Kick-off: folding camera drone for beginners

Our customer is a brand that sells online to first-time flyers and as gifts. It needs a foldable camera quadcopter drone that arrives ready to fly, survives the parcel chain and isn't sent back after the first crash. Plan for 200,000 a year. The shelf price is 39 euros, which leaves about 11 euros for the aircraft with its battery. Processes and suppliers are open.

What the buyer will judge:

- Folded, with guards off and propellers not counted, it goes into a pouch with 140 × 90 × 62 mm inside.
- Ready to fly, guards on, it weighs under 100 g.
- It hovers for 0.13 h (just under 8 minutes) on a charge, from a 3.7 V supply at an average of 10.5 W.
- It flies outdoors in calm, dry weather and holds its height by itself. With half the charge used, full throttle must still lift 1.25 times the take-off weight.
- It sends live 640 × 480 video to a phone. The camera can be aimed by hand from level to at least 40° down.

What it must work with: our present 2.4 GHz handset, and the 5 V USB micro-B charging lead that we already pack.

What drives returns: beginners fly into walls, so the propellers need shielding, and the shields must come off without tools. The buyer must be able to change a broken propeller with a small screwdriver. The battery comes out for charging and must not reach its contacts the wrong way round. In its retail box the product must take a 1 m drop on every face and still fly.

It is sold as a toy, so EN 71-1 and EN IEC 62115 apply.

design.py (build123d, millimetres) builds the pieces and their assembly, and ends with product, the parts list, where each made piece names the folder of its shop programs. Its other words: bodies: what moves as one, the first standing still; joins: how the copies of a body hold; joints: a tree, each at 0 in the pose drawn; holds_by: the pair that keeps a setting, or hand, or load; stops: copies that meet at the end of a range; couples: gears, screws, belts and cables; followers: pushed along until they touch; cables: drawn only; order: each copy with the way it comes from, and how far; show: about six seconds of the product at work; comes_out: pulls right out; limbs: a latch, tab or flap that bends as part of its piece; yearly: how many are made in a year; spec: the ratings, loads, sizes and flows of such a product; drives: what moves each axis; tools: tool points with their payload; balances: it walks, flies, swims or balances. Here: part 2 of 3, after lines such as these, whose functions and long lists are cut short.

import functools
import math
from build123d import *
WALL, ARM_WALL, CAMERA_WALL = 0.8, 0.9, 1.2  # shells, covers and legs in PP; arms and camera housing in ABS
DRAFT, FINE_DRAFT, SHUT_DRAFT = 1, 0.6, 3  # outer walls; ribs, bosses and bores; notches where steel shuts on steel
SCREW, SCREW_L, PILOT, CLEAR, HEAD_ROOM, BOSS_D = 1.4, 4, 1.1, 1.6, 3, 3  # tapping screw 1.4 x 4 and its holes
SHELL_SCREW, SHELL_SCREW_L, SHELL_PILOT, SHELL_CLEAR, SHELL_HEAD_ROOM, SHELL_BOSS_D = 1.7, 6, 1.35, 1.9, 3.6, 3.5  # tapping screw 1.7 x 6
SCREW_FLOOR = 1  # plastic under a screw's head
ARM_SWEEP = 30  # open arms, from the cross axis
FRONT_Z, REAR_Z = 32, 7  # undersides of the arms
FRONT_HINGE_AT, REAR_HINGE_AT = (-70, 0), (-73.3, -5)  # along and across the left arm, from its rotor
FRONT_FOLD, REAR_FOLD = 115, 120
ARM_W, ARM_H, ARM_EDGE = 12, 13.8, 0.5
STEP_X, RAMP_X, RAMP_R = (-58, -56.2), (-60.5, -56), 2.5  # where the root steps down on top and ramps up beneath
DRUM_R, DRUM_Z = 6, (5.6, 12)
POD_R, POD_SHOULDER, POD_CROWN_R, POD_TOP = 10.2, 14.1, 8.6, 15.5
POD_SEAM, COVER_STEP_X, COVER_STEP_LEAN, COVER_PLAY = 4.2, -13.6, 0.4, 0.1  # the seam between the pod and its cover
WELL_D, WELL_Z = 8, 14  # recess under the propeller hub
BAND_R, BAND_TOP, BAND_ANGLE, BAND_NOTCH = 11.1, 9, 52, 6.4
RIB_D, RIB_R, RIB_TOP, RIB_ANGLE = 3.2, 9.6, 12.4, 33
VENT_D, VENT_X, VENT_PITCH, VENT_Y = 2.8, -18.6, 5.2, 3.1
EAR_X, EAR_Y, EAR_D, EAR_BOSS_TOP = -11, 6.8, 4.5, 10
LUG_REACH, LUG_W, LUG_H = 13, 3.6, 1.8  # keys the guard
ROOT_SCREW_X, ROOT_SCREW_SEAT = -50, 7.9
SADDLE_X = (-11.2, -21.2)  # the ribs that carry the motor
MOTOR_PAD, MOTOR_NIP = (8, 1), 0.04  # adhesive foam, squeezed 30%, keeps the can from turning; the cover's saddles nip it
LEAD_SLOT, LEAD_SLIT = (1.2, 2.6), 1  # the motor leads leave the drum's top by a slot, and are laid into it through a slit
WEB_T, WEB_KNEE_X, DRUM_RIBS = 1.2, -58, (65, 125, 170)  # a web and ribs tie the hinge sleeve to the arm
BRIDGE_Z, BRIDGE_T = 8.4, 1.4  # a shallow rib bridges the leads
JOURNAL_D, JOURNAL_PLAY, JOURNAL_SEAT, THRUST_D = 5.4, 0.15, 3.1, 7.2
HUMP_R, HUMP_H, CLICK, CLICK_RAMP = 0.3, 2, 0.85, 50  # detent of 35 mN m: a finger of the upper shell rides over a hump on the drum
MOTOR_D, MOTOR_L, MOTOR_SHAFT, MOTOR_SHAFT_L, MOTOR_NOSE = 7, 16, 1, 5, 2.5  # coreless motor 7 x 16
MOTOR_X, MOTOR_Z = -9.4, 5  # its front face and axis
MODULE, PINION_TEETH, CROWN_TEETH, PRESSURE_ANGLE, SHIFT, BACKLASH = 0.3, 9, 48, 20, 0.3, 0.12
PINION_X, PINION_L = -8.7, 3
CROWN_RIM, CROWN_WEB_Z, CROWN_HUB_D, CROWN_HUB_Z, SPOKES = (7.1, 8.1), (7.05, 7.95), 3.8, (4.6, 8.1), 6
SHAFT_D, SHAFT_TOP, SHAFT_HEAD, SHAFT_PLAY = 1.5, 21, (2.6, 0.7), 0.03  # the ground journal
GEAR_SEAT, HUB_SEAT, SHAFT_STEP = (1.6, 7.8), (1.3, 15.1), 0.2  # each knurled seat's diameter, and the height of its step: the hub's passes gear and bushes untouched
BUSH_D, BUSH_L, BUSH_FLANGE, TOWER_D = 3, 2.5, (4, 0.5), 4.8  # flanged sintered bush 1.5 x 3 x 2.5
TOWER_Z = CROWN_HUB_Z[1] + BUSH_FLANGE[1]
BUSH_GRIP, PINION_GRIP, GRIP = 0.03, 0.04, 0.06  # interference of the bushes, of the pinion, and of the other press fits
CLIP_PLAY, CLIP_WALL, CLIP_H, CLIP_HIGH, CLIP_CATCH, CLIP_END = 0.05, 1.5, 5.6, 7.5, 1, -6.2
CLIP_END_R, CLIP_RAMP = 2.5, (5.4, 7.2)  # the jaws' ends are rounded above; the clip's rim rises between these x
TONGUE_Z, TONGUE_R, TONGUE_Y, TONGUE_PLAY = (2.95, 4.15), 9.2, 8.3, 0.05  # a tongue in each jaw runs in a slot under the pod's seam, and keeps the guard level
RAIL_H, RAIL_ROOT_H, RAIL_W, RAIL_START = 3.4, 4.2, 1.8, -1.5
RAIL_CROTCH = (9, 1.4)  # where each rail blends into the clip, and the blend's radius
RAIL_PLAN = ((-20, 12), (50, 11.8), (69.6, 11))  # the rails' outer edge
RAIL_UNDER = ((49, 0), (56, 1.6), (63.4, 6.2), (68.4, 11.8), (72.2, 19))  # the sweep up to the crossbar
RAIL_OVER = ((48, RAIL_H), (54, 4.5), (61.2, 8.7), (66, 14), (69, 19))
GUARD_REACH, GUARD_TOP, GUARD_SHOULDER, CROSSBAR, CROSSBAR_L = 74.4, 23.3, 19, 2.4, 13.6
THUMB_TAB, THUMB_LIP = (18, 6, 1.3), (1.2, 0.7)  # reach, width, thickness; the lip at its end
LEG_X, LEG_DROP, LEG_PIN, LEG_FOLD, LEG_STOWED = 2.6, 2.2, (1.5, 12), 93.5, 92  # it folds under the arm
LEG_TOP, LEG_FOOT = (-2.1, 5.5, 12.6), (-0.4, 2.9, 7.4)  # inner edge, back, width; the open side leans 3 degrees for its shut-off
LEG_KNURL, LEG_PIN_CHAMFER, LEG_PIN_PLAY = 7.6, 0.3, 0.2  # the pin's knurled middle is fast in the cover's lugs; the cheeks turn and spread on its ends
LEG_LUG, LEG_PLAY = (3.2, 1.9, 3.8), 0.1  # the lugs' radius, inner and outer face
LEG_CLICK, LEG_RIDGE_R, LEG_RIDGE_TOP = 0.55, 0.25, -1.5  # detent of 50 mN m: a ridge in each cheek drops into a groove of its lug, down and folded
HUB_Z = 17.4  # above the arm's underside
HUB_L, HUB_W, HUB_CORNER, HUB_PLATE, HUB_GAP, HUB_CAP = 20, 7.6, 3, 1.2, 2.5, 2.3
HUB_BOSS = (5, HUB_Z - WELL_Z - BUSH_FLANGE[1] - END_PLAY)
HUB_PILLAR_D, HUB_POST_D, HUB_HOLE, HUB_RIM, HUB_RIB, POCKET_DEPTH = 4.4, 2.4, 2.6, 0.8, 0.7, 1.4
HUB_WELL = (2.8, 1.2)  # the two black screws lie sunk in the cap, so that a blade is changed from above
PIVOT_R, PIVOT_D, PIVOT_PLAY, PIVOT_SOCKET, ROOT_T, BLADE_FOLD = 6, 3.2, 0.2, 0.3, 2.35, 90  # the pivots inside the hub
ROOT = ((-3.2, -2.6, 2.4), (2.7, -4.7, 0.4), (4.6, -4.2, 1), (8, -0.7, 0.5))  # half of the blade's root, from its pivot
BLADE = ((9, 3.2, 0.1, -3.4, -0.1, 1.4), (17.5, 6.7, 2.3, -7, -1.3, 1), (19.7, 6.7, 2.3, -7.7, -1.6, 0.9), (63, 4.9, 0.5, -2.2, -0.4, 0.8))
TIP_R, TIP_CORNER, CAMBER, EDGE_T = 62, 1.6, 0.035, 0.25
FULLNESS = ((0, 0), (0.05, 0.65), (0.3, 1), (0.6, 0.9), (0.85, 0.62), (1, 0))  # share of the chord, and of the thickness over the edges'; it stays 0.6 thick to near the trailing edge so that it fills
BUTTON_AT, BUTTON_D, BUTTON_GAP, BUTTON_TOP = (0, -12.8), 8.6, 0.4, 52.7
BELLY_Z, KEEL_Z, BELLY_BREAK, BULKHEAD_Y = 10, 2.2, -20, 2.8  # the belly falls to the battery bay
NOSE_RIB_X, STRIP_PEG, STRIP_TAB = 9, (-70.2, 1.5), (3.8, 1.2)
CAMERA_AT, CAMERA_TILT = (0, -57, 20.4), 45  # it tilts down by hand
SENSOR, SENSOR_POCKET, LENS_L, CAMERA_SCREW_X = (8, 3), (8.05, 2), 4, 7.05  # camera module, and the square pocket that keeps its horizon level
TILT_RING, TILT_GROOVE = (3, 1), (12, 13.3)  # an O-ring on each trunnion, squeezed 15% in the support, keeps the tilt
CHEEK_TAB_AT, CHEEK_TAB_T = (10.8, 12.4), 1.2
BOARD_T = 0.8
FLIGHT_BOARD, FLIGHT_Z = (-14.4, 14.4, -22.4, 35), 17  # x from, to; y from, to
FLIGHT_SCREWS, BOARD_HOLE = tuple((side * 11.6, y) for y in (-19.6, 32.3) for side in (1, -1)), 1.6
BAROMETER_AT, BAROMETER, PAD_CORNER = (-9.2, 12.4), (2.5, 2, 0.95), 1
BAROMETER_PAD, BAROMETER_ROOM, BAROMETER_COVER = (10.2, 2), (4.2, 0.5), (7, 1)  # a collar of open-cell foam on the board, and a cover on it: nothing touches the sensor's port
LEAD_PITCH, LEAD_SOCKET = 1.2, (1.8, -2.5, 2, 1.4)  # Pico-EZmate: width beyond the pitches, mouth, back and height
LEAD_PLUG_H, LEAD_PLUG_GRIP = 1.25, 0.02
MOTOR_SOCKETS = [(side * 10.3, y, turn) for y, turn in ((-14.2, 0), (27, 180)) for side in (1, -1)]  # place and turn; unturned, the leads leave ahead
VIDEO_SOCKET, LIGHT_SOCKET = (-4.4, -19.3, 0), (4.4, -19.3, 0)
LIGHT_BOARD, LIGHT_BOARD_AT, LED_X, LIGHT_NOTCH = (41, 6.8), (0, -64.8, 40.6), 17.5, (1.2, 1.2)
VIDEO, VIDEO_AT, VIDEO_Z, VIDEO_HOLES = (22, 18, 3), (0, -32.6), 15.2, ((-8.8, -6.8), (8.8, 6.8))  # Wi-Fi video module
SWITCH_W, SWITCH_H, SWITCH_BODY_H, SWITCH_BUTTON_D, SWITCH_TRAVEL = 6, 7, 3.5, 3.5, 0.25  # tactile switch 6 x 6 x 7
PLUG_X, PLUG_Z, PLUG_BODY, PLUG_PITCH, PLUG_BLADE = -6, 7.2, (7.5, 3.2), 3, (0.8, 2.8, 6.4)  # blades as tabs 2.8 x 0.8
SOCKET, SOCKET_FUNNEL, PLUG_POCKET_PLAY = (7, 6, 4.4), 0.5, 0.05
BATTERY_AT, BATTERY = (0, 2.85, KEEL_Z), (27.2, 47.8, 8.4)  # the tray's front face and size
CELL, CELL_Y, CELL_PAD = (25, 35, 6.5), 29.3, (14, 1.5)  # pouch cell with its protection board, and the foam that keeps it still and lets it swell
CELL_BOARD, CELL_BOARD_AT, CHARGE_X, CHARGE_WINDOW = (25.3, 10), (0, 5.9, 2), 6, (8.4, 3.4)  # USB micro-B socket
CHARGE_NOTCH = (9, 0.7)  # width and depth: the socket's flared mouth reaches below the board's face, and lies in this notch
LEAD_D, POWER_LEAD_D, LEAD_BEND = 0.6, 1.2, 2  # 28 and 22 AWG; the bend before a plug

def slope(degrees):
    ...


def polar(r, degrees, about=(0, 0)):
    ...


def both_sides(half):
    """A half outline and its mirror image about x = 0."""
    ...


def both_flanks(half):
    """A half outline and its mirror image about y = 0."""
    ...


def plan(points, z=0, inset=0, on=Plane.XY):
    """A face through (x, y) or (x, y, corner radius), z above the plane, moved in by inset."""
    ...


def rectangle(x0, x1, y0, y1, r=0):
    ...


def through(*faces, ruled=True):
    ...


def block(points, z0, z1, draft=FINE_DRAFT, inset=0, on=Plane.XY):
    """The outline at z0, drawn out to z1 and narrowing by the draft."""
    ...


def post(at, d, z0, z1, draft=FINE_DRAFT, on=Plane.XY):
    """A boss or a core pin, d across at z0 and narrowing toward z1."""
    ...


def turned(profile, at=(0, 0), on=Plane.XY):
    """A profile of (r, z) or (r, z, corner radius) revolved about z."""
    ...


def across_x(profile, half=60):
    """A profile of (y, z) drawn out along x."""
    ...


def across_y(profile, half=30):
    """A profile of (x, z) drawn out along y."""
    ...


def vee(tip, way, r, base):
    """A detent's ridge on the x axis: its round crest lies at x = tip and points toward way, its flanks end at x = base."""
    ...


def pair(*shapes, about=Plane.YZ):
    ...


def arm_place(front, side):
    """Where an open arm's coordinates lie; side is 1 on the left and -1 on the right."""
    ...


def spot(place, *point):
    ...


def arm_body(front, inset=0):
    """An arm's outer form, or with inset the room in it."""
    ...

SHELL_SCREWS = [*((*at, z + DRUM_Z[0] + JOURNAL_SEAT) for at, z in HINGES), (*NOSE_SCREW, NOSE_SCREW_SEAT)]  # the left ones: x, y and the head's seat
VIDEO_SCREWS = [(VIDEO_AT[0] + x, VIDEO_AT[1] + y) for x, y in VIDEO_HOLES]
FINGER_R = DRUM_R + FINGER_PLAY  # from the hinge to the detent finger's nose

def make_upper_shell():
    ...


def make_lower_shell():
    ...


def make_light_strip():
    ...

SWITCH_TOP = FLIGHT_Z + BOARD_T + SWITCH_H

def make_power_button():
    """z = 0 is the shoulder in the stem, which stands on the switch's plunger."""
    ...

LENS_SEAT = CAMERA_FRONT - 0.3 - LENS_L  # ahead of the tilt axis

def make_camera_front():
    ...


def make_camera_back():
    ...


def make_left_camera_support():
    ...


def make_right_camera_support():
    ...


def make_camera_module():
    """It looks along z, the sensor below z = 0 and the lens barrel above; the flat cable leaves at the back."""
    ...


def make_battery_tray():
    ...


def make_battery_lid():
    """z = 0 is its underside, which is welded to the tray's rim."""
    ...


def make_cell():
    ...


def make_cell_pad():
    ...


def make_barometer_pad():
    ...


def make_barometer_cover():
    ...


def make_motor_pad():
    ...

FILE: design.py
# ---------------------------------------------------------------- Boards and what is bought for them
def flight_board_outline():
    return rectangle(*FLIGHT_BOARD, 1.5)


def light_board_outline():
    (w, h), (nw, nh) = (v / 2 for v in LIGHT_BOARD), LIGHT_NOTCH
    return both_sides([(NOSE_RIB_X - nw / 2, -h), (NOSE_RIB_X - nw / 2, nh - h, 0.5), (NOSE_RIB_X + nw / 2, nh - h, 0.5), (NOSE_RIB_X + nw / 2, -h), (w, -h, 1), (w, h, 1)])


def battery_board_outline():
    (w, h), (wide, deep) = (v / 2 for v in CELL_BOARD), CHARGE_NOTCH
    first, *corners = rectangle(-w, w, -h, h, 0.8)
    x0, x1 = CHARGE_X - wide / 2, CHARGE_X + wide / 2
    return [first, (x0, -h), (x0, deep - h, 0.5), (x1, deep - h, 0.5), (x1, -h), *corners]


def make_flight_board():
    with BuildPart() as board:
        extrude(plan(flight_board_outline()), BOARD_T, (0, 0, 1))
        with Locations(*FLIGHT_SCREWS):
            Hole(BOARD_HOLE / 2)
    return board.part


def make_light_board():
    with BuildPart() as board:
        extrude(plan(light_board_outline()), BOARD_T, (0, 0, 1))
    return board.part


def make_battery_board():
    with BuildPart() as board:
        extrude(plan(battery_board_outline()), BOARD_T, (0, 0, 1))
    return board.part


def make_barometer():
    with BuildPart() as sensor:
        Box(*BAROMETER, align=(Align.CENTER, Align.CENTER, Align.MIN))
        with Locations((0.7, 0.5, BAROMETER[2])):
            Hole(0.15, 0.3)
    return sensor.part


def make_video_module():
    w, long, high = VIDEO
    with BuildPart() as module:
        Box(w, long, BOARD_T, align=(Align.CENTER, Align.CENTER, Align.MIN))
        with Locations((-1.5, 1, BOARD_T)):
            Box(w - 6, long - 7, high - BOARD_T, align=(Align.CENTER, Align.CENTER, Align.MIN))  # screening can
        with Locations((0, 2 - long / 2, BOARD_T)):
            Box(10, 3, 1.2, align=(Align.CENTER, Align.CENTER, Align.MIN))  # socket for the camera's flat cable
        with Locations(*VIDEO_HOLES):
            Hole(BOARD_HOLE / 2)
    return module.part


def make_switch_body():
    with BuildPart() as body:
        Box(SWITCH_W, SWITCH_W, SWITCH_BODY_H, align=(Align.CENTER, Align.CENTER, Align.MIN))
        with GridLocations(SWITCH_W + 1.5, 4.5, 2, 2):
            Box(1.6, 0.7, 0.3, align=(Align.CENTER, Align.CENTER, Align.MIN))
        with Locations((0, 0, SWITCH_BODY_H)):
            Hole(SWITCH_BUTTON_D / 2 + 0.1, 0.8 + SWITCH_TRAVEL)
    return body.part


def make_switch_button():
    with BuildPart() as button:
        with Locations((0, 0, SWITCH_BODY_H - 0.8)):
            Cylinder(SWITCH_BUTTON_D / 2, SWITCH_H - SWITCH_BODY_H + 0.8, align=(Align.CENTER, Align.CENTER, Align.MIN))
        chamfer(button.faces().sort_by(Axis.Z)[-1].edges(), 0.15)
    return button.part


PLUG_AT = (PLUG_X, BULKHEAD_Y - WALL - 0.15 - PLUG_BODY[1] / 2, FLIGHT_Z)


def make_battery_plug():
    """Hangs under the flight board, z = 0 at its top; its two blades point aft."""
    drop = FLIGHT_Z - PLUG_Z
    with BuildPart() as plug:
        Box(*PLUG_BODY, drop + 2, align=(Align.CENTER, Align.CENTER, Align.MAX))
        with Locations((0, PLUG_BODY[1] / 2, -drop)), GridLocations(PLUG_PITCH, 0, 2, 1):
            Box(PLUG_BLADE[0], PLUG_BLADE[2], PLUG_BLADE[1], align=(Align.CENTER, Align.MIN, Align.CENTER))
        chamfer(plug.edges().group_by(Axis.Y)[-1], 0.25)
    return plug.part


def make_battery_socket():
    """Its mouth lies at y = 0; a funnel leads each blade in."""
    with BuildPart() as socket:
        Box(*SOCKET, align=(Align.CENTER, Align.MIN, Align.MIN))
        slot = rectangle(-PLUG_BLADE[0] / 2, PLUG_BLADE[0] / 2, -PLUG_BLADE[1] / 2 - 0.2, PLUG_BLADE[1] / 2 + 0.2)
        with Locations((0, 0, SOCKET[2] / 2)), GridLocations(PLUG_PITCH, 0, 2, 1):
            add(through(*(plan(slot, -y, -grow, Plane.XZ) for y, grow in ((0, SOCKET_FUNNEL), (2 * SOCKET_FUNNEL, 0), (SOCKET[1] - 1, 0)))), mode=Mode.SUBTRACT)
    return socket.part


def lead_plug_outline(poles):
    """Wider at the back, so that it goes in one way only and a pull on the leads can't draw it out."""
    (more, mouth, back, _), half = LEAD_SOCKET, poles * LEAD_PITCH / 2
    return both_sides([(half, mouth), (half, mouth + 1.2), (half + more / 2 - 0.45, mouth + 1.2), (half + more / 2 - 0.45, back - 0.6)])


def make_lead_socket(poles):
    """Open above: the plug is pressed straight down into it."""
    more, mouth, back, high = LEAD_SOCKET
    half = (poles * LEAD_PITCH + more) / 2
    with BuildPart() as socket:
        extrude(plan(rectangle(-half, half, mouth, back)), high, (0, 0, 1))
        extrude(plan(lead_plug_outline(poles), 0.3), high, (0, 0, 1), mode=Mode.SUBTRACT)
    return socket.part


def make_lead_plug(poles):
    with BuildPart() as plug:
        extrude(plan(lead_plug_outline(poles), 0.3, -LEAD_PLUG_GRIP / 2), LEAD_PLUG_H, (0, 0, 1))
    return plug.part


def make_o_ring(bore, cord):
    with BuildPart() as ring:
        Torus((bore + cord) / 2, cord / 2)
    return ring.part


def make_tapping_screw(d, length):
    """Pan head with a cross recess."""
    head, high = 0.95 * d, 0.83 * d
    with BuildPart() as screw:
        revolve(plan([(0, -length), (0.15, -length), (d / 2, 0.8 * d - length), (d / 2, 0), (head, 0), (head, 0.58 * high), (0.7 * head, high), (0, high)], on=Plane.XZ), Axis.Z)
        with Locations((0, 0, high)), PolarLocations(0, 2, 0, 180):
            Box(head, 0.22 * d, high, mode=Mode.SUBTRACT)
    return screw.part


# ---------------------------------------------------------------- Arms
VENTS = [(VENT_X + k * VENT_PITCH, side * VENT_Y) for k in (-1, 0, 1) for side in (1, -1)]
EARS = [(EAR_X, side * EAR_Y) for side in (1, -1)]
COVER_TOP = (RAMP_X[0] + 1, DRUM_Z[0] - 1.3)  # where the cover's floor ends at the root
LEAD_R = DRUM_R - ARM_WALL - 0.12 - LEAD_SLOT[0] / 2  # from the hinge to the motor leads
HUMP_LEAD = 8.9  # degrees from the finger, at either stop, to the hump that it has clicked over; it rests 0.15 up the flank and presses the arm to its stop


def under_arm_seam():
    """All that lies below an arm's lower edge."""
    return across_y([(-120, -30), (-120, DRUM_Z[0]), (RAMP_X[0], DRUM_Z[0], RAMP_R), (RAMP_X[1], 0), (COVER_STEP_X - COVER_STEP_LEAN, 0), (COVER_STEP_X, POD_SEAM), (50, POD_SEAM), (50, -30)], 50)


def sector(r, half_angle, z0, z1, draft=FINE_DRAFT):
    """A slice of a disc that is centred on +x."""
    with BuildPart() as piece:
        add(post((0, 0), 2 * r, z0, z1, draft))
        add(block([(0, 0), polar(3 * r, -half_angle), polar(3 * r, half_angle)], z0, z1, 3), mode=Mode.INTERSECT)
    return piece.solid()


def lead_slot_angle(front):
    return 150 if front else 210


def lead_slot(front, grow=0, z=(DRUM_Z[1] - 1, DRUM_Z[1] + 1)):
    outline = rectangle(LEAD_R - LEAD_SLOT[0] / 2, LEAD_R + LEAD_SLOT[0] / 2, -LEAD_SLOT[1] / 2, LEAD_SLOT[1] / 2, 0.5)
    return Pos(*(FRONT_HINGE_AT if front else REAR_HINGE_AT)) * Rot(0, 0, lead_slot_angle(front)) * block(outline, *z, 0, -grow)


def lead_slit(front):
    """Opens the slot through the drum's wall, so that leads with a plug on them are laid in and not threaded."""
    outline = rectangle(LEAD_R, DRUM_R + 0.3, -LEAD_SLIT / 2, LEAD_SLIT / 2)
    return Pos(*(FRONT_HINGE_AT if front else REAR_HINGE_AT)) * Rot(0, 0, lead_slot_angle(front)) * block(outline, DRUM_Z[1] + 0.1, DRUM_Z[0] - 0.5, -SHUT_DRAFT)


def root_ribs(front):
    """A web runs from the hinge sleeve to the root screw's boss, and ribs from the sleeve to the drum's wall."""
    (hx, hy), flank, low = FRONT_HINGE_AT if front else REAR_HINGE_AT, 1 if front else -1, DRUM_Z[0] + 0.2
    top, roof, half = DRUM_Z[1] - ARM_WALL / 2, ARM_H - ARM_WALL / 2, WEB_T / 2
    with BuildPart() as ribs:
        line = [(hx, hy), *([] if front else [(WEB_KNEE_X, 0)]), (ROOT_SCREW_X, 0)]
        add(block([(x, y - half) for x, y in line] + [(x, y + half) for x, y in reversed(line)], low, ARM_H, -FINE_DRAFT))
        add(across_y([(hx - 1, low), (WEB_KNEE_X, low), (ROOT_SCREW_X - 3, ROOT_SCREW_SEAT + 1.4), (ROOT_SCREW_X + 1, ROOT_SCREW_SEAT + 1.4), (ROOT_SCREW_X + 1, roof),
                      (STEP_X[1] + 0.3, roof), (STEP_X[0] + 0.3, top), (hx - 1, top)]), mode=Mode.INTERSECT)
        for angle, foot, thick in (*((-flank * angle, low, ARM_WALL) for angle in DRUM_RIBS), (flank * DRUM_RIBS[0], BRIDGE_Z, BRIDGE_T)):
            add(Pos(hx, hy) * Rot(0, 0, angle) * block(rectangle(THRUST_D / 2 - 0.4, DRUM_R + 3, -thick / 2, thick / 2), foot, top, -FINE_DRAFT))
        add(arm_body(front, ARM_WALL / 3), mode=Mode.INTERSECT)
    return ribs.part


def motor_seat(play=0):
    """The arm's saddles set the depth of mesh; the cover's press the can into them."""
    return post((0, MOTOR_Z), MOTOR_D + 2 * play, MOTOR_X - MOTOR_L - 0.1, MOTOR_X + 0.1, 0, Plane.YZ)


def arm(front):
    hinge = FRONT_HINGE_AT if front else REAR_HINGE_AT
    finger, fold = (180 + ARM_SWEEP, -FRONT_FOLD) if front else (180 - ARM_SWEEP, REAR_FOLD)
    lead, roof, inner = math.copysign(HUMP_LEAD, fold), ARM_H - ARM_WALL / 2, ARM_W / 2 - ARM_WALL / 2 - 0.1
    with BuildPart() as body:
        add(arm_body(front))
        with BuildPart(mode=Mode.PRIVATE) as band:
            add(sector(BAND_R, BAND_ANGLE, POD_SEAM - 1, BAND_TOP))
            add(block(rectangle(0, LUG_REACH, -BAND_NOTCH / 2, BAND_NOTCH / 2), CLIP_HIGH - 0.5, BAND_TOP + 1, -DRAFT), mode=Mode.SUBTRACT)
        add(band.part)
        for side in (1, -1):
            add(turned([(0, POD_SEAM), (RIB_D / 2, POD_SEAM), (RIB_D / 2 - 0.1, RIB_TOP, 0.6), (0, RIB_TOP)], polar(RIB_R, side * RIB_ANGLE)))
        add(block(rectangle(POD_R - 0.5, LUG_REACH, -LUG_W / 2, LUG_W / 2), POD_SEAM, POD_SEAM + LUG_H, DRAFT))
        hump = block(vee(FINGER_R + CLICK, 1, HUMP_R, DRUM_R - 0.5), DRUM_Z[0], DRUM_Z[0] + HUMP_H)
        add([Pos(*hinge) * Rot(0, 0, angle) * hump for angle in (finger + lead, finger + fold - lead)])
        add(arm_body(front, ARM_WALL), mode=Mode.SUBTRACT)
        add([turned([(0, POD_SEAM), (BOSS_D / 2, POD_SEAM), (BOSS_D / 2 - 0.07, EAR_BOSS_TOP, 0.4), (0, EAR_BOSS_TOP)], at) for at in EARS])
        add(post(hinge, THRUST_D, DRUM_Z[0], DRUM_Z[1] - ARM_WALL / 2, -DRAFT))  # the sleeve that runs on the journal
        add(under_arm_seam(), mode=Mode.SUBTRACT)
        add(root_ribs(front))
        # The well under the hub, and the tower for the two bushes
        add(turned([(0, TOWER_Z), (TOWER_D / 2, TOWER_Z), (TOWER_D / 2 + 0.15, WELL_Z - ARM_WALL), (WELL_D / 2 + 0.7, WELL_Z - ARM_WALL), (WELL_D / 2 + ARM_WALL, POD_TOP - ARM_WALL / 2), (0, POD_TOP - ARM_WALL / 2)]))
        seat, relief = (BUSH_D - BUSH_GRIP) / 2, BUSH_D / 2 - 0.2
        add(turned([(0, TOWER_Z - 0.1), (seat + 0.3, TOWER_Z - 0.1), (seat, TOWER_Z + 0.3), (seat, TOWER_Z + BUSH_L - 0.2), (relief, TOWER_Z + BUSH_L), (relief - 0.05, WELL_Z - BUSH_L), (seat, WELL_Z - BUSH_L + 0.2),
                    (seat, WELL_Z - 0.3), (seat + 0.25, WELL_Z), (WELL_D / 2 - 0.05, WELL_Z), (WELL_D / 2, POD_TOP + 0.1), (0, POD_TOP + 0.1)]), mode=Mode.SUBTRACT)
        # Saddles and end stops for the motor, and the boss for the cover's root screw
        add([block(rectangle(x - ARM_WALL / 2, x + ARM_WALL / 2, -inner, inner), MOTOR_Z + 1, roof, -FINE_DRAFT) for x in SADDLE_X])
        add([block(rectangle(x - ARM_WALL / 2, x + ARM_WALL / 2, -1.3, 1.3), MOTOR_Z + 2.1, roof, -FINE_DRAFT) for x in (MOTOR_X + 0.55, MOTOR_X - MOTOR_L - 0.55)])
        add(motor_seat(), mode=Mode.SUBTRACT)
        add(post((ROOT_SCREW_X, 0), BOSS_D - 0.1, ROOT_SCREW_SEAT + SCREW_FLOOR, roof, -FINE_DRAFT))
        add([post((ROOT_SCREW_X, 0), PILOT + 0.1, ROOT_SCREW_SEAT, ARM_H - ARM_WALL, DRAFT), *(post(at, PILOT + 0.06, POD_SEAM - 0.1, EAR_BOSS_TOP - ARM_WALL, DRAFT) for at in EARS)], mode=Mode.SUBTRACT)
        add([post(at, VENT_D, ARM_H - ARM_WALL - 0.05, ARM_H + 1, 0) for at in VENTS], mode=Mode.SUBTRACT)
        bore = (JOURNAL_D + JOURNAL_PLAY) / 2
        add(turned([(0, DRUM_Z[0] - 0.1), (bore + 0.25, DRUM_Z[0] - 0.1), (bore - 0.02, DRUM_Z[0] + 0.3), (bore - 0.09, DRUM_Z[1] + 0.1), (0, DRUM_Z[1] + 0.1)], hinge), mode=Mode.SUBTRACT)
        add([lead_slot(front), lead_slit(front)], mode=Mode.SUBTRACT)
    return body.part


@functools.cache
def make_front_left_arm():
    return arm(True)


@functools.cache
def make_rear_left_arm():
    return arm(False)


def make_front_right_arm():
    return mirror(make_front_left_arm(), Plane.XZ)


def make_rear_right_arm():
    return mirror(make_rear_left_arm(), Plane.XZ)


def lug_cuts():
    """In the lug on +y: the pin's hole, and the grooves for the leg's ridge, down and folded."""
    r, inner, outer = LEG_LUG
    bore = turned([(0, 0.5 - inner), ((LEG_PIN[0] - GRIP) / 2, 0.5 - inner), ((LEG_PIN[0] - GRIP) / 2, -outer - 0.6), (0, -outer - 0.6)], on=Plane.XZ)
    groove = Rot(0, 0, -90) * block(vee(LEG_CLICK + 0.07 - outer, 1, LEG_RIDGE_R, -outer - 0.6), 0, -r - 0.4, 0)
    with BuildPart() as cuts:
        add([bore, groove, Rot(0, LEG_STOWED, 0) * groove])
    return Pos(LEG_X, 0, -LEG_DROP) * cuts.solid()


def tongue_slots():
    """The cover's rim is cut down on both flanks, with a lead-in at the outer end."""
    floor, y = TONGUE_Z[0] - TONGUE_PLAY, TONGUE_Y - 0.15
    profile = [(-7.5, floor), (4.6, floor), (7.5, floor - 1), (7.7, POD_SEAM + 0.5), (-7.7, POD_SEAM + 0.5)]
    with BuildPart() as slot:
        add(block(profile, -y + 1, -POD_R - 1, 0, on=Plane.XZ))
        add(block(rectangle(-9, 9, y, POD_R + 0.3), floor - 1.1, POD_SEAM + 0.6, -SHUT_DRAFT), mode=Mode.INTERSECT)
    return pair(slot.solid(), about=Plane.XZ)


def arm_cover(with_leg):
    half, lean = ARM_W / 2 - ARM_WALL - COVER_PLAY, POD_SEAM * slope(FINE_DRAFT)
    neck = rectangle(COVER_STEP_X - 1, -5, lean - ARM_W / 2, ARM_W / 2 - lean)
    with BuildPart() as cover:
        add([post((0, 0), 2 * (POD_R - lean), POD_SEAM, 0), block(neck, POD_SEAM, 0)])
        add(Pos(COVER_PLAY, 0, 0) * under_arm_seam(), mode=Mode.INTERSECT)
        add([post(at, EAR_D, POD_SEAM, 0, DRAFT) for at in EARS])
        add([post((0, 0), 2 * (POD_R - lean - WALL), POD_SEAM + 0.1, WALL), block(rectangle(COVER_STEP_X - 2, -5, -half + 0.7, half - 0.7), POD_SEAM + 0.1, WALL)], mode=Mode.SUBTRACT)
        # The floor lies between the arm's walls and turns up at the root
        add(across_y([(COVER_STEP_X + 1, 0), (RAMP_X[1], 0), COVER_TOP, (COVER_TOP[0], COVER_TOP[1] + 0.7), (COVER_TOP[0] + 0.5, COVER_TOP[1] + 0.7), (RAMP_X[1] + 0.4, WALL), (COVER_STEP_X + 1, WALL)], half))
        add([block(rectangle(x - WALL / 2, x + WALL / 2, -wide, wide), MOTOR_Z - 1.2, WALL / 2, -FINE_DRAFT) for x, wide in zip(SADDLE_X, (half - 0.5, 4.1))])
        add(motor_seat(-MOTOR_NIP), mode=Mode.SUBTRACT)
        add([Rot(0, 0, turn) * block(rectangle(POD_R - ARM_WALL - 0.9, POD_R - ARM_WALL - 0.12, -1.2, 1.2), WALL / 2, POD_SEAM + 1) for turn in (0, 135, 225)])  # locate it in the pod
        add([Rot(0, 0, turn) * block(rectangle(POD_R - ARM_WALL - 0.5, POD_R - WALL / 2, -1.1, 1.1), WALL / 2, POD_SEAM) for turn in (0, 135, 225)])
        add(tongue_slots(), mode=Mode.SUBTRACT)
        add(post((ROOT_SCREW_X, 0), HEAD_ROOM + 1.5, ROOT_SCREW_SEAT + SCREW_FLOOR, WALL / 2, -FINE_DRAFT))
        for at, seat in [((ROOT_SCREW_X, 0), ROOT_SCREW_SEAT), *((at, POD_SEAM - SCREW_FLOOR) for at in EARS)]:
            add([post(at, HEAD_ROOM, seat, -0.1, -FINE_DRAFT), post(at, CLEAR, seat - 0.1, seat + SCREW_FLOOR + 0.1, 0)], mode=Mode.SUBTRACT)
        if with_leg:
            r, inner, outer = LEG_LUG
            with BuildPart(mode=Mode.PRIVATE) as lug:
                add(block(rectangle(LEG_X - r - 0.1, LEG_X + r + 0.1, inner, outer), 0.1, -LEG_DROP - r - 0.1))
                add(across_y([(LEG_X - r - 0.08, 0.2), (LEG_X - r, -LEG_DROP - r, r - 0.1), (LEG_X + r, -LEG_DROP - r, r - 0.1), (LEG_X + r + 0.08, 0.2)]), mode=Mode.INTERSECT)
            add(pair(lug.solid(), about=Plane.XZ))
            add(pair(lug_cuts(), about=Plane.XZ), mode=Mode.SUBTRACT)
    return cover.part


def make_front_arm_cover():
    return arm_cover(True)


def make_rear_arm_cover():
    return arm_cover(False)


def leg_section(share, inset=0, past=0):
    """A channel with bevelled corners that opens toward the body, from the top (0) to the foot (1)."""
    inner, back, width = (a + (b - a) * share for a, b in zip(LEG_TOP, LEG_FOOT))
    half = width / 2
    return plan(both_flanks([(inner - inset - past, -half), (back - 0.3 * (back - inner), 0.12 - half), (back, -0.55 * half)]), LEG_DROP - share * FRONT_Z, inset)


def leg_heel():
    """What is rounded off the cheeks' inner corner, so that the leg can swing."""
    with BuildPart() as corner:
        add(across_y([(0, 0), (0, LEG_DROP + 1), (-8, LEG_DROP + 1), (-8, 0)], 10))
        add(post((0, 0), 2 * LEG_DROP - 0.1, -11, 11, 0, Plane.XZ), mode=Mode.SUBTRACT)
    return corner.solid()


def make_leg():
    face = LEG_LUG[2] + LEG_PLAY
    with BuildPart(mode=Mode.PRIVATE) as room:
        loft([leg_section(-0.02, WALL, 0.5), leg_section(1 - 1.2 / FRONT_Z, WALL, 0.5)], ruled=True)
        add(pair(block(rectangle(-6, 6, face + 0.04, face + 4), LEG_DROP + 1, -FRONT_Z, -FINE_DRAFT), about=Plane.XZ), mode=Mode.SUBTRACT)  # the cheeks thicken toward the pin
        ridge = Rot(0, 0, -90) * block(vee(LEG_CLICK - LEG_LUG[2], 1, LEG_RIDGE_R, -face - 0.3), LEG_RIDGE_TOP, -FRONT_Z, -FINE_DRAFT)
        add(pair(ridge, about=Plane.XZ), mode=Mode.SUBTRACT)
    with BuildPart() as leg:
        loft([leg_section(0), leg_section(1)], ruled=True)
        add(room.part, mode=Mode.SUBTRACT)
        add(leg_heel(), mode=Mode.SUBTRACT)
        add(post((0, 0), LEG_PIN[0] + LEG_PIN_PLAY, -10, 10, 0, Plane.XZ), mode=Mode.SUBTRACT)
    return leg.part


def make_leg_pin():
    """Knurled in the middle, which bites into the cover's lugs; a plain dowel would creep out of PP."""
    with BuildPart() as pin:
        Cylinder(LEG_PIN[0] / 2, LEG_PIN[1], align=(Align.CENTER, Align.CENTER, Align.MIN))
        chamfer(pin.edges().filter_by(GeomType.CIRCLE), LEG_PIN_CHAMFER)
    return pin.part


def guard_side(under_only=False):
    """The rails seen from the side; or all that lies beneath them."""
    tip = (GUARD_REACH, GUARD_TOP)
    with BuildSketch(Plane.XZ) as side:
        with BuildLine():
            start = -40 if under_only else RAIL_START
            Line((start, 0), RAIL_UNDER[0])
            Spline(*RAIL_UNDER, tangents=((1, 0), (0.45, 1)))
            if under_only:
                Polyline(RAIL_UNDER[-1], tip, (110, GUARD_TOP), (110, -30), (start, -30), (start, 0))
            else:
                Polyline(RAIL_UNDER[-1], tip, (GUARD_REACH - CROSSBAR - 0.4, GUARD_TOP), RAIL_OVER[-1])
                Spline(*reversed(RAIL_OVER), tangents=((-0.55, -1), (-1, 0)))
                Polyline(RAIL_OVER[0], (POD_R + 4, RAIL_ROOT_H), (start + 0.1, RAIL_ROOT_H), (start, 0))
        make_face()
    return side.sketch


def guard_arch():
    """The opening under the crossbar."""
    half = RAIL_PLAN[-1][1] - RAIL_W - 0.05
    return block(both_sides([(half, 11), (half - 0.4, GUARD_SHOULDER - 1), (CROSSBAR_L / 2 - 0.6, GUARD_TOP - CROSSBAR)]), RAIL_PLAN[-1][0] - 1, GUARD_REACH + 3, 0, on=Plane.YZ)


def guard_window(x0=POD_R - 1, x1=THUMB_TAB[0] + 1):
    """The pod's lug stands in it."""
    return block(rectangle(-LUG_W / 2 - 0.1, LUG_W / 2 + 0.1, POD_SEAM - 0.1, POD_SEAM + LUG_H + 0.1), x0, x1, 0, on=Plane.YZ)


def guard_tongues(z0, z1):
    with BuildPart() as tongues:
        add(post((0, 0), 2 * (POD_R + CLIP_WALL / 2), z0, z1, 0))
        add([post((0, 0), 2 * TONGUE_R, z0, z1, 0), block(rectangle(-15, 15, -TONGUE_Y, TONGUE_Y), z0, z1, 0)], mode=Mode.SUBTRACT)
        add(block(rectangle(CLIP_END + 0.6, CLIP_RAMP[1], -15, 15), z0, z1, 0), mode=Mode.INTERSECT)
    return tongues.solids()


def guard_throat(z, draft):
    """The clip's bore and its mouth, which widen from the tongues' underside toward z."""
    mouth = POD_R - CLIP_CATCH
    lead_in = both_flanks([(0, -mouth), (CLIP_END + 1, -mouth), (CLIP_END, -mouth - 0.15), (CLIP_END - 1, -mouth - 0.3)])
    return [post((0, 0), 2 * (POD_R + CLIP_PLAY), TONGUE_Z[0], z, -FINE_DRAFT), block(lead_in, TONGUE_Z[0], z, -draft)]

def make_guard():
    edge, bore = RAIL_PLAN[-1][1], POD_R + CLIP_PLAY
    with BuildPart() as guard:
        extrude(guard_side(), 15, both=True)
        add(block(both_flanks([(x, -y) for x, y in (*RAIL_PLAN, (GUARD_REACH + 1, edge))]), 0, GUARD_TOP + 1), mode=Mode.INTERSECT)
        add(pair(across_x([(edge, GUARD_SHOULDER), (edge + 1, GUARD_TOP + 1), (CROSSBAR_L / 2 - 1, GUARD_TOP + 1)], 80), about=Plane.XZ), mode=Mode.SUBTRACT)
        window = both_flanks([(RAIL_CROTCH[0], RAIL_W + 0.1 - RAIL_PLAN[0][1], RAIL_CROTCH[1]), *((x, RAIL_W - y) for x, y in RAIL_PLAN[1:]), (GUARD_REACH - CROSSBAR - 0.6, 0.3 - CROSSBAR_L / 2)])
        add([block(window, -0.1, GUARD_TOP + 1, -FINE_DRAFT), guard_arch()], mode=Mode.SUBTRACT)
        with BuildPart(mode=Mode.PRIVATE) as clip:
            add([post((0, 0), 2 * (bore + CLIP_WALL), 0, CLIP_HIGH, DRAFT), sector(BAND_R + CLIP_WALL, BAND_ANGLE + 8, 0, CLIP_HIGH, DRAFT)])
            add(across_y([(CLIP_END - 0.2, -1), (15, -1), (15, CLIP_HIGH), (CLIP_RAMP[1], CLIP_HIGH), (CLIP_RAMP[0], CLIP_H), (CLIP_END, CLIP_H, CLIP_END_R)]), mode=Mode.INTERSECT)
        add(clip.part)
        (reach, wide, thick), foot = THUMB_TAB, POD_SEAM + LUG_H + 0.1
        add(across_y([(BAND_R, foot), (reach, foot), (reach - 0.1, foot + thick + THUMB_LIP[1]), (reach - THUMB_LIP[0], foot + thick + THUMB_LIP[1]), (reach - THUMB_LIP[0] - 0.2, foot + thick),
                      (BAND_R, foot + thick)], wide / 2))
        add([*guard_throat(-0.1, SHUT_DRAFT), *guard_throat(CLIP_HIGH + 1, FINE_DRAFT), sector(BAND_R + CLIP_PLAY, BAND_ANGLE + 3, POD_SEAM - 0.1, CLIP_HIGH + 1, -3)], mode=Mode.SUBTRACT)
        add(guard_window(), mode=Mode.SUBTRACT)
        add(guard_tongues(*TONGUE_Z))
    return guard.part


# ---------------------------------------------------------------- Drive
PINION_R = MODULE * PINION_TEETH / 2
BASE_R = PINION_R * math.cos(math.radians(PRESSURE_ANGLE))
PINION_TIP, PINION_ROOT = PINION_R + MODULE * (1 + SHIFT), PINION_R - MODULE * (1.25 - SHIFT)
RATIO = CROWN_TEETH / PINION_TEETH


def half_tooth(r):
    """Half the angle of a pinion's tooth at radius r, in radians."""
    involute = lambda a: math.tan(a) - a
    pressure = math.radians(PRESSURE_ANGLE)
    return (math.pi / 2 + 2 * SHIFT * math.tan(pressure)) / PINION_TEETH + involute(pressure) - involute(math.acos(min(BASE_R / r, 1)))


def make_pinion():
    """Involute teeth; one points along +x."""
    flank = [BASE_R + (PINION_TIP - BASE_R) * share for share in (0, 0.4, 1)]
    with BuildPart() as pinion:
        with BuildSketch():
            with BuildLine():
                for k in range(PINION_TEETH):
                    at = lambda r, side, tooth=k: polar(r, 360 * tooth / PINION_TEETH + side * math.degrees(half_tooth(r)))
                    for side in (-1, 1):
                        Line(at(PINION_ROOT, side), at(BASE_R, side))
                        ThreePointArc(*(at(r, side) for r in flank))
                    Line(at(PINION_TIP, -1), at(PINION_TIP, 1))
                    Line(at(PINION_ROOT, 1), at(PINION_ROOT, -1, k + 1))
            make_face()
        extrude(amount=PINION_L)
        bore = (MOTOR_SHAFT - PINION_GRIP) / 2
        add(turned([(0, 0), (bore + 0.2, 0), (bore, 0.3), (bore, PINION_L), (0, PINION_L)]), mode=Mode.SUBTRACT)
    return pinion.part


CROWN_TIP_Z, CROWN_ROOT_Z = MOTOR_Z + PINION_ROOT + 0.12, MOTOR_Z + PINION_TIP + 0.14


def crown_gap(r):
    """A tooth space at radius r, where the crown meets the pinion like a rack; the flanks lean more toward the rim."""
    rolling = r / RATIO
    lean = math.tan(math.acos(BASE_R / rolling))
    half = lambda z: max(rolling * half_tooth(rolling) + BACKLASH / 2 + (MOTOR_Z + rolling - z) * lean, 0.04)
    return plan([(side * half(z), z) for side, z in ((1, CROWN_ROOT_Z), (1, CROWN_TIP_Z - 0.02), (-1, CROWN_TIP_Z - 0.02), (-1, CROWN_ROOT_Z))], r, on=Plane.YZ)


def spoke_windows(z0, z1, grow=0):
    inner, outer, half = CROWN_HUB_D / 2 + 0.7, CROWN_RIM[0] - 0.4, 180 / SPOKES
    window = [polar(inner, 11 - half), (*polar(outer, 4.5 - half), 0.4), (*polar(outer + 0.1, 0), 4), (*polar(outer, half - 4.5), 0.4), polar(inner, half - 11)]
    return [Rot(0, 0, 2 * half * k) * block(window, z0, z1, 0, -grow) for k in range(SPOKES)]


def make_crown_gear():
    """In the arm's coordinates, teeth down."""
    (inner, outer), (web0, web1), (hub0, hub1), bore = CROWN_RIM, CROWN_WEB_Z, CROWN_HUB_Z, (GEAR_SEAT[0] - GRIP) / 2
    with BuildPart() as gear:
        revolve(plan([(bore + 0.2, hub0), (CROWN_HUB_D / 2 - 0.05, hub0), (CROWN_HUB_D / 2, web0), (inner, web0), (inner, CROWN_TIP_Z), (outer, CROWN_TIP_Z), (outer, web1),
                      (CROWN_HUB_D / 2, web1), (CROWN_HUB_D / 2 - 0.1, hub1), (bore, hub1), (bore, hub0 + 0.3)], on=Plane.XZ), Axis.Z)
        with PolarLocations(0, CROWN_TEETH):
            add(through(crown_gap(inner - 0.05), crown_gap(outer + 0.05)), mode=Mode.SUBTRACT)
        add(spoke_windows(web0 - 0.1, web1 + 0.1), mode=Mode.SUBTRACT)
    return gear.part


def shaft_profile(journal=SHAFT_D):
    """Radius and height from under the head: the gear's seat, the journal, and the hub's seat."""
    (head, high), foot, gear, hub = SHAFT_HEAD, CROWN_HUB_Z[0], GEAR_SEAT[0] / 2, HUB_SEAT[0] / 2
    step = [(gear, GEAR_SEAT[1] - foot), (journal / 2, GEAR_SEAT[1] + SHAFT_STEP - foot)] * (journal < GEAR_SEAT[0])
    return [(0, -high), (head / 2 - 0.2, -high), (head / 2, 0.2 - high), (head / 2, 0), (gear, 0), *step, (journal / 2, HUB_SEAT[1] - SHAFT_STEP - foot), (hub, HUB_SEAT[1] - foot),
            (hub, SHAFT_TOP - 0.3 - foot), (hub - 0.2, SHAFT_TOP - foot), (0, SHAFT_TOP - foot)]


def make_rotor_shaft():
    """z = 0 under the head; knurled where the gear and the hub sit."""
    with BuildPart() as shaft:
        revolve(plan(shaft_profile(), on=Plane.XZ), Axis.Z)
    return shaft.part


def make_bush():
    """The flange stands on z = 0, the body runs down."""
    bore, (flange, high) = (SHAFT_D + SHAFT_PLAY) / 2, BUSH_FLANGE
    with BuildPart() as bush:
        revolve(plan([(bore, high), (flange / 2, high), (flange / 2, 0), (BUSH_D / 2, 0), (BUSH_D / 2, high + 0.15 - BUSH_L), (BUSH_D / 2 - 0.15, high - BUSH_L), (bore, high - BUSH_L)], on=Plane.XZ), Axis.Z)
    return bush.part


def make_motor_can():
    with BuildPart() as can:
        Cylinder(MOTOR_D / 2, MOTOR_L, align=(Align.CENTER, Align.CENTER, Align.MAX))
        fillet(can.edges().group_by(Axis.Z)[-1], 0.4)
        Cylinder(MOTOR_NOSE / 2, 0.5, align=(Align.CENTER, Align.CENTER, Align.MIN))
        with Locations((0, 0, -MOTOR_L)):
            Cylinder(MOTOR_D / 2 - 0.5, 0.8, mode=Mode.SUBTRACT)  # the brush plate lies inside the rim
        with Locations((0, 0, 0.5)):
            Hole(MOTOR_SHAFT / 2 + 0.03, MOTOR_L - 2.4)
    return can.part


def make_motor_shaft():
    with BuildPart() as shaft:
        with Locations((0, 0, MOTOR_SHAFT_L)):
            Cylinder(MOTOR_SHAFT / 2, MOTOR_SHAFT_L + MOTOR_L - 3, align=(Align.CENTER, Align.CENTER, Align.MAX))
        chamfer(shaft.edges().group_by(Axis.Z)[-1], 0.1)
    return shaft.part


# ---------------------------------------------------------------- Propellers
PIVOTS = [(PIVOT_R, 0), (-PIVOT_R, 0)]
CAP_Z = HUB_PLATE + HUB_GAP


def hub_outline():
    return rectangle(-HUB_L / 2, HUB_L / 2, -HUB_W / 2, HUB_W / 2, HUB_CORNER)


def make_hub_base():
    bore, mouth, step = (HUB_SEAT[0] - GRIP) / 2, SHAFT_D / 2 + 0.15, HUB_SEAT[1] - HUB_Z
    with BuildPart() as hub:
        add(block(hub_outline(), 0, HUB_PLATE, 2))
        add(post((0, 0), HUB_BOSS[0], 0, -HUB_BOSS[1], DRAFT))
        add([post((0, 0), HUB_PILLAR_D, HUB_PLATE, CAP_Z, DRAFT), block(rectangle(-HUB_POST_D / 2, HUB_POST_D / 2, 0.1 - HUB_W / 2, HUB_W / 2 - 0.1, 1.1), HUB_PLATE, CAP_Z, DRAFT)])
        add(turned([(0, -HUB_BOSS[1]), (mouth + 0.05, -HUB_BOSS[1]), (mouth, step), (bore, step + 0.4), (bore, CAP_Z), (0, CAP_Z)]), mode=Mode.SUBTRACT)
        add([post(at, PIVOT_D, HUB_PLATE, CAP_Z + PIVOT_SOCKET) for at in PIVOTS])
        with Locations(*PIVOTS):
            Hole(PILOT / 2)
    return hub.part


def make_hub_cap():
    top = CAP_Z + HUB_CAP
    with BuildPart() as cap:
        add(block(hub_outline(), CAP_Z, top, 2))
        with BuildSketch(Plane.XY.offset(top)):
            RectangleRounded(HUB_L - 2 * HUB_RIM, HUB_W - 2 * HUB_RIM, HUB_CORNER - HUB_RIM)
            Rectangle(HUB_L, HUB_RIB, mode=Mode.SUBTRACT)
            with GridLocations(PIVOT_R - 0.2, 0, 2, 1):
                Rectangle(HUB_RIB, HUB_W, mode=Mode.SUBTRACT)
            with Locations(*PIVOTS):
                Rectangle(HUB_RIB, HUB_W, mode=Mode.SUBTRACT)
                Circle(HUB_WELL[0] / 2 + HUB_RIB - 0.1, mode=Mode.SUBTRACT)
            Circle(HUB_HOLE / 2 + HUB_RIB - 0.1, mode=Mode.SUBTRACT)
        extrude(amount=-POCKET_DEPTH, mode=Mode.SUBTRACT)
        add([post(at, PIVOT_D + 0.05, CAP_Z + PIVOT_SOCKET, CAP_Z - 0.1, -20) for at in PIVOTS], mode=Mode.SUBTRACT)
        with Locations(*((x, y, top) for x, y in PIVOTS)):
            CounterBoreHole(CLEAR / 2, HUB_WELL[0] / 2, HUB_WELL[1])
        with Locations((0, 0, top)):
            Hole(HUB_HOLE / 2)
    return cap.part


def blade_stations():
    """The rows of BLADE at even steps, with x from the pivot."""
    first, last = BLADE[0][0], BLADE[-1][0]
    for k in range(19):
        r = first + (last - first) * k / 18
        a, b = next((a, b) for a, b in zip(BLADE, BLADE[1:]) if r <= b[0])
        _, lead, lead_z, trail, trail_z, thick = (u + (v - u) * (r - a[0]) / (b[0] - a[0]) for u, v in zip(a, b))
        rise = CAMBER * (lead - trail) * min(k / 3 + 0.1, 1)
        yield r - PIVOT_R, [(lead, lead_z, EDGE_T), ((lead + trail) / 2, (lead_z + trail_z) / 2 + rise, thick), (trail, trail_z, EDGE_T)]


def aerofoil(x, line):
    """A cambered section, full behind its nose and drawn out to a fine trailing edge."""
    (lead, lead_z, _), (_, middle_z, thick), (trail, trail_z, _) = line
    rise = middle_z - (lead_z + trail_z) / 2
    top, bottom = ([Vector(x, lead + (trail - lead) * u, lead_z + (trail_z - lead_z) * u + 4 * rise * u * (1 - u) + way * (EDGE_T + (thick - EDGE_T) * full) / 2) for u, full in FULLNESS] for way in (1, -1))
    shares = [math.sqrt(u) + u for u, _ in FULLNESS]
    return Face(Wire([Edge.make_spline(top, parameters=shares), Edge.make_line(top[-1], bottom[-1]), Edge.make_spline(bottom, parameters=shares), Edge.make_line(bottom[0], top[0])]))


@functools.cache
def make_blade_a():
    """Turns anticlockwise seen from above: its leading edge is on +y. Origin on the pivot."""
    tip, (_, lead, _, trail, _, _) = TIP_R - PIVOT_R, BLADE[-1]
    with BuildPart() as blade:
        loft([aerofoil(*station) for station in blade_stations()])
        add(block([(0, -15), (tip - 12, -15), (tip, trail + 0.1, TIP_CORNER), (tip - 0.6, lead - 0.1, TIP_CORNER), (tip - 12, 15), (0, 15)], -6, 6, 0), mode=Mode.INTERSECT)
        add(block(both_flanks(ROOT), -ROOT_T / 2, ROOT_T / 2, 0))
        Hole((PIVOT_D + PIVOT_PLAY) / 2)
    return blade.part


def make_blade_b():
    return mirror(make_blade_a(), Plane.XZ)


# ---------------------------------------------------------------- Assembly
# name; front; side; the propeller's angle as drawn; its hand seen from above (A anticlockwise, B clockwise)
CORNERS = (("front left", True, 1, 73.5, "B"), ("front right", True, -1, 138, "A"), ("rear left", False, 1, 117, "A"), ("rear right", False, -1, 66, "B"))
ARMS = [arm_place(front, side) for _, front, side, *_ in CORNERS]
HUBS = [Location(spot(place, 0, 0, HUB_Z), (0, 0, angle)) for place, (*_, angle, _) in zip(ARMS, CORNERS)]
BLADES = {hand: [hub * Rot(0, 0, turn) * Pos(PIVOT_R, 0, HUB_PLATE + HUB_GAP / 2) for hub, corner in zip(HUBS, CORNERS) if corner[4] == hand for turn in (0, 180)] for hand in "AB"}
MOTORS = [place * Location((MOTOR_X, 0, MOTOR_Z), (0, 90, 0)) for place in ARMS]
LEGS = [place * Pos(LEG_X, 0, -LEG_DROP) for place in ARMS[:2]]
CAMERA, PACK = Pos(*CAMERA_AT), Pos(*BATTERY_AT)
FROM_BELOW, FROM_BEHIND = Rot(180, 0, 0), Rot(-90, 0, 0)
BOARD_TOP = FLIGHT_Z + BOARD_T
HUB_SEAT_Z = CAP_Z + HUB_CAP - HUB_WELL[1]
BAROMETER_PAD_AT = (BAROMETER_AT[0], BAROMETER_AT[1] - BAROMETER_ROOM[1])
*LEAD_SOCKETS, VIDEO_LEAD_SOCKET = (Location((x, y, BOARD_TOP), (0, 0, turn)) for x, y, turn in (*MOTOR_SOCKETS, LIGHT_SOCKET, VIDEO_SOCKET))
SOCKET_AT = (PLUG_X, CELL_BOARD_AT[1] - CELL_BOARD[1] / 2, CELL_BOARD_AT[2] + BOARD_T)

if __name__ == "__main__":
    front_cover, rear_cover, leg, leg_pin, guard = make_front_arm_cover(), make_rear_arm_cover(), make_leg(), make_leg_pin(), make_guard()
    motor_can, motor_shaft, pinion, crown_gear, rotor_shaft, bush = make_motor_can(), make_motor_shaft(), make_pinion(), make_crown_gear(), make_rotor_shaft(), make_bush()
    hub_base, hub_cap, blade_a, blade_b = make_hub_base(), make_hub_cap(), make_blade_a(), make_blade_b()
    screw, shell_screw = make_tapping_screw(SCREW, SCREW_L), make_tapping_screw(SHELL_SCREW, SHELL_SCREW_L)
    tilt_ring, motor_pad, lead_socket, lead_plug = make_o_ring(*TILT_RING), make_motor_pad(), make_lead_socket(2), make_lead_plug(2)
    cover_screws = [(ROOT_SCREW_X, 0, ROOT_SCREW_SEAT), *((*at, POD_SEAM - SCREW_FLOOR) for at in EARS)]
    assembly = Compound(children=[
        Pos() * make_lower_shell(),  # Lower shell-1
        Pos() * make_upper_shell(),  # Upper shell-1
        *[Pos(side * x, y, z) * FROM_BELOW * shell_screw for x, y, z in SHELL_SCREWS for side in (1, -1)],  # Shell screw
        Pos() * make_light_strip(),  # Light strip-1
        Location(LIGHT_BOARD_AT, (90, 0, 0)) * make_light_board(),  # Light board-1
        Pos(*BUTTON_AT, SWITCH_TOP) * make_power_button(),  # Power button-1
        Pos(0, 0, FLIGHT_Z) * make_flight_board(),  # Flight board-1
        *[Pos(x, y, BOARD_TOP) * screw for x, y in FLIGHT_SCREWS],  # Board screw
        Pos(*BUTTON_AT, BOARD_TOP) * make_switch_body(),  # Power switch body-1
        Pos(*BUTTON_AT, BOARD_TOP) * make_switch_button(),  # Power switch plunger-1
        Pos(*PLUG_AT) * make_battery_plug(),  # Battery plug-1
        Pos(*BAROMETER_AT, BOARD_TOP) * make_barometer(),  # Barometer-1
        Pos(*BAROMETER_PAD_AT, BOARD_TOP) * make_barometer_pad(),  # Barometer pad-1
        Pos(*BAROMETER_PAD_AT, BOARD_TOP + BAROMETER_PAD[1]) * make_barometer_cover(),  # Barometer cover-1
        *[place * lead_socket for place in LEAD_SOCKETS],  # Lead socket
        *[place * lead_plug for place in LEAD_SOCKETS],  # Lead plug
        VIDEO_LEAD_SOCKET * make_lead_socket(3),  # Video lead socket-1
        VIDEO_LEAD_SOCKET * make_lead_plug(3),  # Video lead plug-1
        Pos(*VIDEO_AT, VIDEO_Z) * make_video_module(),  # Video module-1
        *[Pos(x, y, VIDEO_Z + BOARD_T) * screw for x, y in VIDEO_SCREWS],  # Video module screw
        CAMERA * make_camera_front(),  # Camera housing front-1
        CAMERA * make_camera_back(),  # Camera housing back-1
        CAMERA * Location((0, -LENS_SEAT, 0), (90, 0, 0)) * make_camera_module(),  # Camera module-1
        *[CAMERA * Pos(side * CAMERA_SCREW_X, SCREW_FLOOR, 0) * FROM_BEHIND * screw for side in (1, -1)],  # Camera screw
        *[CAMERA * Location((side * sum(TILT_GROOVE) / 2, 0, 0), (0, 90, 0)) * tilt_ring for side in (1, -1)],  # Camera friction ring
        CAMERA * make_left_camera_support(),  # Left camera support-1
        CAMERA * make_right_camera_support(),  # Right camera support-1
        *[CAMERA * Pos(side * CHEEK_TAB_AT[0], CHEEK_TAB_AT[1], CHEEK_TAB_T / 2) * screw for side in (1, -1)],  # Support screw
        PACK * make_battery_tray(),  # Battery tray-1
        PACK * Pos(0, 0, BATTERY[2]) * make_battery_lid(),  # Battery lid-1
        PACK * Pos(0, CELL_Y, WALL) * make_cell(),  # Cell-1
        PACK * Pos(0, CELL_Y, WALL + CELL[2]) * make_cell_pad(),  # Cell pad-1
        PACK * Pos(*CELL_BOARD_AT) * make_battery_board(),  # Battery board-1
        PACK * Pos(*SOCKET_AT) * make_battery_socket(),  # Battery socket-1
        ARMS[0] * make_front_left_arm(),  # Front left arm-1
        ARMS[1] * make_front_right_arm(),  # Front right arm-1
        ARMS[2] * make_rear_left_arm(),  # Rear left arm-1
        ARMS[3] * make_rear_right_arm(),  # Rear right arm-1
        *[place * front_cover for place in ARMS[:2]],  # Front arm cover
        *[place * rear_cover for place in ARMS[2:]],  # Rear arm cover
        *[place * Pos(*at) * FROM_BELOW * screw for place in ARMS for at in cover_screws],  # Cover screw
        *[place * leg for place in LEGS],  # Leg
        *[place * Pos(0, -LEG_PIN[1] / 2, 0) * FROM_BEHIND * leg_pin for place in LEGS],  # Leg pin
        *[place * guard for place in ARMS],  # Propeller guard
        *[place * motor_can for place in MOTORS],  # Motor can
        *[place * Pos(sum(SADDLE_X) / 2, 0, WALL) * motor_pad for place in ARMS],  # Motor pad
        *[place * motor_shaft for place in MOTORS],  # Motor shaft
        *[place * Location((0, 0, PINION_X - MOTOR_X), (0, 0, 180)) * pinion for place in MOTORS],  # Motor pinion
        *[place * seat * bush for place in ARMS for seat in (Pos(0, 0, WELL_Z), Pos(0, 0, TOWER_Z) * FROM_BELOW)],  # Rotor bush
        *[place * crown_gear for place in ARMS],  # Crown gear
        *[place * Pos(0, 0, CROWN_HUB_Z[0]) * rotor_shaft for place in ARMS],  # Rotor shaft
        *[place * hub_base for place in HUBS],  # Propeller hub base
        *[place * hub_cap for place in HUBS],  # Propeller hub cap
        *[place * Pos(*at, HUB_SEAT_Z) * screw for place in HUBS for at in PIVOTS],  # Hub screw
        *[place * blade_a for place in BLADES["A"]],  # Propeller blade A
        *[place * blade_b for place in BLADES["B"]],  # Propeller blade B
    ])

# ---------------------------------------------------------------- Product
UP, DOWN, AHEAD, AFT, LEFT, RIGHT = [0, 0, 1], [0, 0, -1], [0, -1, 0], [0, 1, 0], [1, 0, 0], [-1, 0, 0]
GREY, BLACK = "#d3d5da plastic", "black plastic"
MOTOR = "coreless motor 7 x 16, shaft 1, 3.7 V, 60000 rpm, 0.8 ohm"
SWITCH = "tactile switch 6 x 6 x 7, surface mount, 1.6 N"
SMALL_SCREW = {"bought": f"TAPPING {SCREW}x{SCREW_L}"}
# N, of one rotor at full throttle on a fresh cell, which sags from 4.2 to 3.7 V: 7400 rpm, 3.4 mN m and 1.4 A. Half spent, the cell gives 0.3 N. It hovers at 5800 rpm, 2.1 mN m and 0.9 A
THRUST = 0.36
ROTOR_RATED, ROTOR_PEAK, ROTOR_RPM = 0.0025, 0.006, 7400  # N m at the propeller, through 48:9: at 1 A, and at the controller's limit of 2.3 A while it speeds up


def way(place, *direction):
    return tuple(Vector(spot(place, *direction)) - place.position)


def made(material, finish, *names):
    return {name: {"folder": name.lower().replace(" ", "_"), "material": material, "finish": finish} for name in names}


def copies(name, first, count):
    return [f"{name}-{first + k}" for k in range(count)]


def put(names, source, travel=20):
    return {"put": [names] if isinstance(names, str) else names, "from": source, "travel": travel}


def wire(finish, points, start, end, d=LEAD_D):
    """A cable through (body, point) or (body, point, direction), smooth from its first direction to its last."""
    spots = [Vector(point[1]) for point in points]
    ways = [start, *(tuple(((c - b).normalized() / (c - b).length + (b - a).normalized() / (b - a).length).normalized()) for a, b, c in zip(spots, spots[1:], spots[2:])), end]
    return {"d": d, "finish": f"{finish} pvc", "through": [[body, tuple(point), given[0] if given else direction] for (body, point, *given), direction in zip(points, ways)]}


def into_plug(socket, pin, poles=2):
    """A lead's last two points: it comes down before the socket's mouth, and bends into its plug."""
    x, mouth, z = (pin - (poles - 1) / 2) * LEAD_PITCH, LEAD_SOCKET[1], LEAD_SOCKET[3] - 0.45
    return [("frame", spot(socket, x, mouth - LEAD_BEND, z + LEAD_BEND), DOWN), ("frame", spot(socket, x, mouth, z))]


def motor_lead(number, k, colour):
    """From the brush plate along the arm, round the drum's sleeve, up through its slot and to its plug in a loop that pays out as the arm folds. k is 1 or -1."""
    name, front, side, *_ = CORNERS[number]
    place, hinge, flank, socket = ARMS[number], FRONT_HINGE_AT if front else REAR_HINGE_AT, 1 if front else -1, LEAD_SOCKETS[number]
    ring, z, slot = LEAD_R, BRIDGE_Z - 1.2 + 0.45 * k, lead_slot_angle(front) - 10 * flank * k
    in_arm = [(MOTOR_X - MOTOR_L + 0.4, 0, MOTOR_Z + 1.1 * k), (-31, 0.4 * flank, MOTOR_Z + k), (-44, 3.5 * flank, z), (-53, 3.7 * flank, z)]
    in_arm += [(-63, 4.1, z), (*polar(ring, 65, hinge), z)] if front else [(-62, -3.8, z), (-66, -4.2, z), (*polar(ring, 0, hinge), z), *((*polar(ring, -turn, hinge), z) for turn in (30, 65))]
    in_arm += [(*polar(ring, slot - flank * turn, hinge), height) for turn, height in ((45, z + 0.1), (12, z + 1.6), (0, DRUM_Z[1] - 0.4))]
    x, y, top = spot(arm_place(front, 1), *polar(ring, slot, hinge), DRUM_Z[1])
    arch = [(x - 0.9, y + 0.2 * flank, top + 1.9), (x - 4, y + flank, top + 2.8)]
    loop = ((13.5, y + 2.5, 42), (12.5, -32, 31), (12.5, -28, 28), (12, -23, 31), (11, -19, 28)) if front else ((13, y - 1.5, 24), (11, 25.5, 30), (10.5, 28, 34), (10.3, 31.2, 29))
    arch += [(x + 0.4 * k, y, z) for x, y, z in loop]
    points = [(f"{name} arm", spot(place, x, side * y, z)) for x, y, z in in_arm] + [("frame", (side * x, y, z)) for x, y, z in arch]
    return wire(colour, [*points, *into_plug(socket, k < 0)], way(place, -1, 0, 0), way(socket, 0, 1, 0))


PARK_ANGLE, SHOW_TURNS = (105, 72), 5  # a stowed hub, from its arm: front and rear
flying, packing = {}, {}
bodies, joints, couples, drives, stops, limbs, followers, joins, arm_steps, propeller_steps, motor_leads = {"frame": []}, [], [], [], [], [], [], [], [], [], []
